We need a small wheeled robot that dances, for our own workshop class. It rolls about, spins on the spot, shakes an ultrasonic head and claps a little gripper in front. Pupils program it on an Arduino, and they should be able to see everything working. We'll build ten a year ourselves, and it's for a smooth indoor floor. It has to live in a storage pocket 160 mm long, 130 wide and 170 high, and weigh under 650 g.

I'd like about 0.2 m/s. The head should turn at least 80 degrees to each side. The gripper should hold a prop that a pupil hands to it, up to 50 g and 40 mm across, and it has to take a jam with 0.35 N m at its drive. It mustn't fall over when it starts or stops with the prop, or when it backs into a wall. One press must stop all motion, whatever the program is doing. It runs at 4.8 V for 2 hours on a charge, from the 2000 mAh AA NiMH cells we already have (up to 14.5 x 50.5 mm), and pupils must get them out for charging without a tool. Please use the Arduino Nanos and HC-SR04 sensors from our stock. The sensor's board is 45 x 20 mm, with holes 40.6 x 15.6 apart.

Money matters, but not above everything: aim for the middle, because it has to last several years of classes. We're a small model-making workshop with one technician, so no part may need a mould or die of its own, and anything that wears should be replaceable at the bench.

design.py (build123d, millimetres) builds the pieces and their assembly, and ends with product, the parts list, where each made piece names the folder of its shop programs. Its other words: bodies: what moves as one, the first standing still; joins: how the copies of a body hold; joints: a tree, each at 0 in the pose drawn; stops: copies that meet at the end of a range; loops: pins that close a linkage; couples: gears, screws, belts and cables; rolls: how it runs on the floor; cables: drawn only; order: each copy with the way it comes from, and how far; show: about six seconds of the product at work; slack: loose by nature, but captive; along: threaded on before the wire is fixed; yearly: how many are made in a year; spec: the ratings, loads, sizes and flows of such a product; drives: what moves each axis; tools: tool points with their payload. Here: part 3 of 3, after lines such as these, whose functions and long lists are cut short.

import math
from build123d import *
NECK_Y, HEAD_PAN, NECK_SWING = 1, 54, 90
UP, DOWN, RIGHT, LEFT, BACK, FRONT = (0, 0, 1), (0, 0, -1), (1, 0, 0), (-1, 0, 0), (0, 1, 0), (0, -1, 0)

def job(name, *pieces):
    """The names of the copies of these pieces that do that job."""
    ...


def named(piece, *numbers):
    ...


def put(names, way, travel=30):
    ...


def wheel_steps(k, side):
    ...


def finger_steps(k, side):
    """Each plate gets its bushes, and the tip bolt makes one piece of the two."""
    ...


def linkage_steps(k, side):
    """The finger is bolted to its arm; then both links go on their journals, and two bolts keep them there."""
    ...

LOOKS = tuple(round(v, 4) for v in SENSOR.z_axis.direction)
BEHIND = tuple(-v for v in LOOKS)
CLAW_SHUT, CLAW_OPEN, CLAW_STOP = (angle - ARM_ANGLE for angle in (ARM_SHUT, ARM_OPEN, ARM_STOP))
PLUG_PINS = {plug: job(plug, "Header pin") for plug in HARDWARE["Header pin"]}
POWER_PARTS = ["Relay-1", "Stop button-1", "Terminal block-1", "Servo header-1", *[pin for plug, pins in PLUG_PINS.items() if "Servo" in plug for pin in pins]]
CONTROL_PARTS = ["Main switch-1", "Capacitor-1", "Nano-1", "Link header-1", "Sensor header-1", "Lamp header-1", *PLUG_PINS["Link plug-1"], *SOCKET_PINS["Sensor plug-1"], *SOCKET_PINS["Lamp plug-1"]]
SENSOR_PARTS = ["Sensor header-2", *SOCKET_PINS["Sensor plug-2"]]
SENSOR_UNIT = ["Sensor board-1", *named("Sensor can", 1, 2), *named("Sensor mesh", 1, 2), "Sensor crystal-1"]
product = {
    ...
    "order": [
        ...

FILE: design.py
        put(job("brackets", "Black screw M3x10"), UP), put(job("brackets", "Lock nut M3"), DOWN), put("Cable clip-3", UP),
        put("Front skid-1", DOWN), put(job("skid", "Long tapping screw"), UP),
        put("Pull ribbon-1", UP, 40), put("Battery strap-1", UP, 40), put(job("strap", "Long tapping screw"), DOWN),
        {"group": "drive arm", "steps": [{"put": ["Drive arm-1"]}, put("Horn-3", UP), put(job("drive arm", "Screw M2x5"), UP)]},
        *finger_steps(0, "right"), *finger_steps(1, "left"),
        {"group": "claw", "steps": [
            {"put": ["Claw base-1"]},
            put(["Drive bush-1", *named("Link spacer", 1, 2)], DOWN), put(job("link pivots", "Pivot bush") + job("idler", "Pivot bush"), UP),
            put("Idler arm-1", UP), put("Idler post-1", UP), put(job("idler", "Sems screw M3x12"), DOWN),
            put(named("Claw post", 1, 2), UP), put(job("claw post feet", "Screw M3x8"), DOWN),
            put("@drive arm", UP), *linkage_steps(0, "right"), *linkage_steps(1, "left")]},
        {"group": "power board", "steps": [{"put": ["Power board-1"]}, put(POWER_PARTS, UP)]},
        {"group": "controller board", "steps": [{"put": ["Controller board-1"]}, put([part for part in CONTROL_PARTS if part != "Nano-1"], UP), put("Nano-1", UP)]},
        {"group": "head bracket", "steps": [{"put": ["Head bracket-1"]}, put("Neck horn-1", DOWN), put(job("head", "Tapping screw"), DOWN)]},
        {"group": "sensor", "steps": [{"put": SENSOR_UNIT}, put(SENSOR_PARTS, BEHIND, 10)]},
        {"group": "neck servo", "steps": [  # the servo's plug is too wide for the arch, so the pillar is set astride the lead and slid under the lug
            {"put": ["Neck servo case-1", "Neck servo output-1"]}, put("Neck pillar-1", BACK, 10), put(job("pillar top", "Long tapping screw"), UP)]},
        {"group": "upper deck", "steps": [
            {"put": ["Upper deck-1"]},
            put(["Claw servo case-1", "Claw servo output-1", *job("claw case", "Claw servo screw")], DOWN, 40),
            put(job("claw servo", "Black screw M3x12"), UP), put(job("claw servo", "Washer M3"), DOWN), put(job("claw servo", "Lock nut M3"), DOWN),
            put("Lamp bezel-1", UP), put("Lamp-1", DOWN),
            put("Neck block-1", UP), put("@neck servo", UP), put(job("pillar feet", "Long tapping screw"), DOWN),
            put(job("neck", "Neck screw"), UP), put(job("neck", "Washer M2"), DOWN), put(job("neck", "Lock nut M2"), DOWN),
            put(named("Board standoff", *range(1, 9)), UP), put(job("standoffs", "Nut M3"), DOWN), put(named("Cable clip", 1, 2), DOWN),
            put(named("Deck post", 1, 2, 3, 4), DOWN), put(job("post tops", "Screw M3x8"), UP),
            put("@claw", DOWN), put(job("claw horn", "Screw M3x8"), DOWN), put(job("claw post tops", "Sems screw M3x8"), UP),  # the posts are tightened last, where the spline has put the claw
            put("@power board", UP), put("@controller board", UP), put(job("boards", "Screw M3x5"), UP),
            put("@head bracket", UP), put(job("neck horn", "Screw M2x5"), UP),
            put("@sensor", LOOKS), put(job("sensor", "Screw M2x10"), LOOKS), put(job("sensor", "Lock nut M2"), BEHIND, 5)]},
        put("@upper deck", UP, 60), put(job("front post feet", "Screw M3x8"), DOWN),
        {"group": "caster", "steps": [{"put": ["Caster bridge-1"]}, put(["Caster cup-1", "Caster ball-1"], DOWN), put(job("caster", "Screw M3x10"), DOWN), put(job("caster", "Lock nut M3"), UP)]},
        put("@caster", DOWN), put(job("rear post feet", "Screw M3x10"), DOWN),
        *[put(plug, UP) for plug in (*PLUG_PINS, "Sensor plug-1", "Lamp plug-1")], put("Sensor plug-2", BEHIND, 10),
        wheel_steps(0, "right"), put("@right wheel", RIGHT), put(job("right horn", "Screw M3x8"), RIGHT),
        wheel_steps(1, "left"), put("@left wheel", LEFT), put(job("left horn", "Screw M3x8"), LEFT),
        {"group": "battery", "steps": [
            {"put": ["Cell holder-1", *named("Holder spring", 1, 2, 3, 4), *named("Holder contact", 1, 2, 3, 4), "Plus stud-1", "Minus stud-1"]},
            put("Pack fuse-1", RIGHT, 10), put(named("Cell", 1, 2), FRONT), put(named("Cell", 3, 4), BACK), put("Battery clip-1", LEFT, 10)]},
        put("@battery", BACK, 40),
    ],
    "show": [
        {"light": True, "seconds": 0.3},
        {"move": {"roll": 120, "neck": -HEAD_PAN - 60, "claw": CLAW_OPEN}, "seconds": 1.2},
        {"move": {"neck": 20, "claw": CLAW_SHUT}, "seconds": 0.6},
        {"move": {"roll": -60, "neck": -HEAD_PAN - 80, "claw": CLAW_OPEN}, "seconds": 1.4},
        {"move": {"neck": -HEAD_PAN, "claw": CLAW_SHUT}, "seconds": 0.5},
        {"move": {"roll": 60, "neck": 30, "claw": CLAW_OPEN}, "seconds": 1.1},
        {"move": {"neck": -HEAD_PAN - 40, "claw": CLAW_SHUT}, "seconds": 0.5},
        {"move": {"roll": 0, "neck": 0, "claw": 0}, "seconds": 0.8},
    ],
    "spec": {"size": [113, None, 151], "grams": 500, "volts": 4.8, "run_hours": 2,  # the pieces' weights add up to about 570 g
             "loads": [{"joint": "claw", "newton_metres": 0.35}]},
}
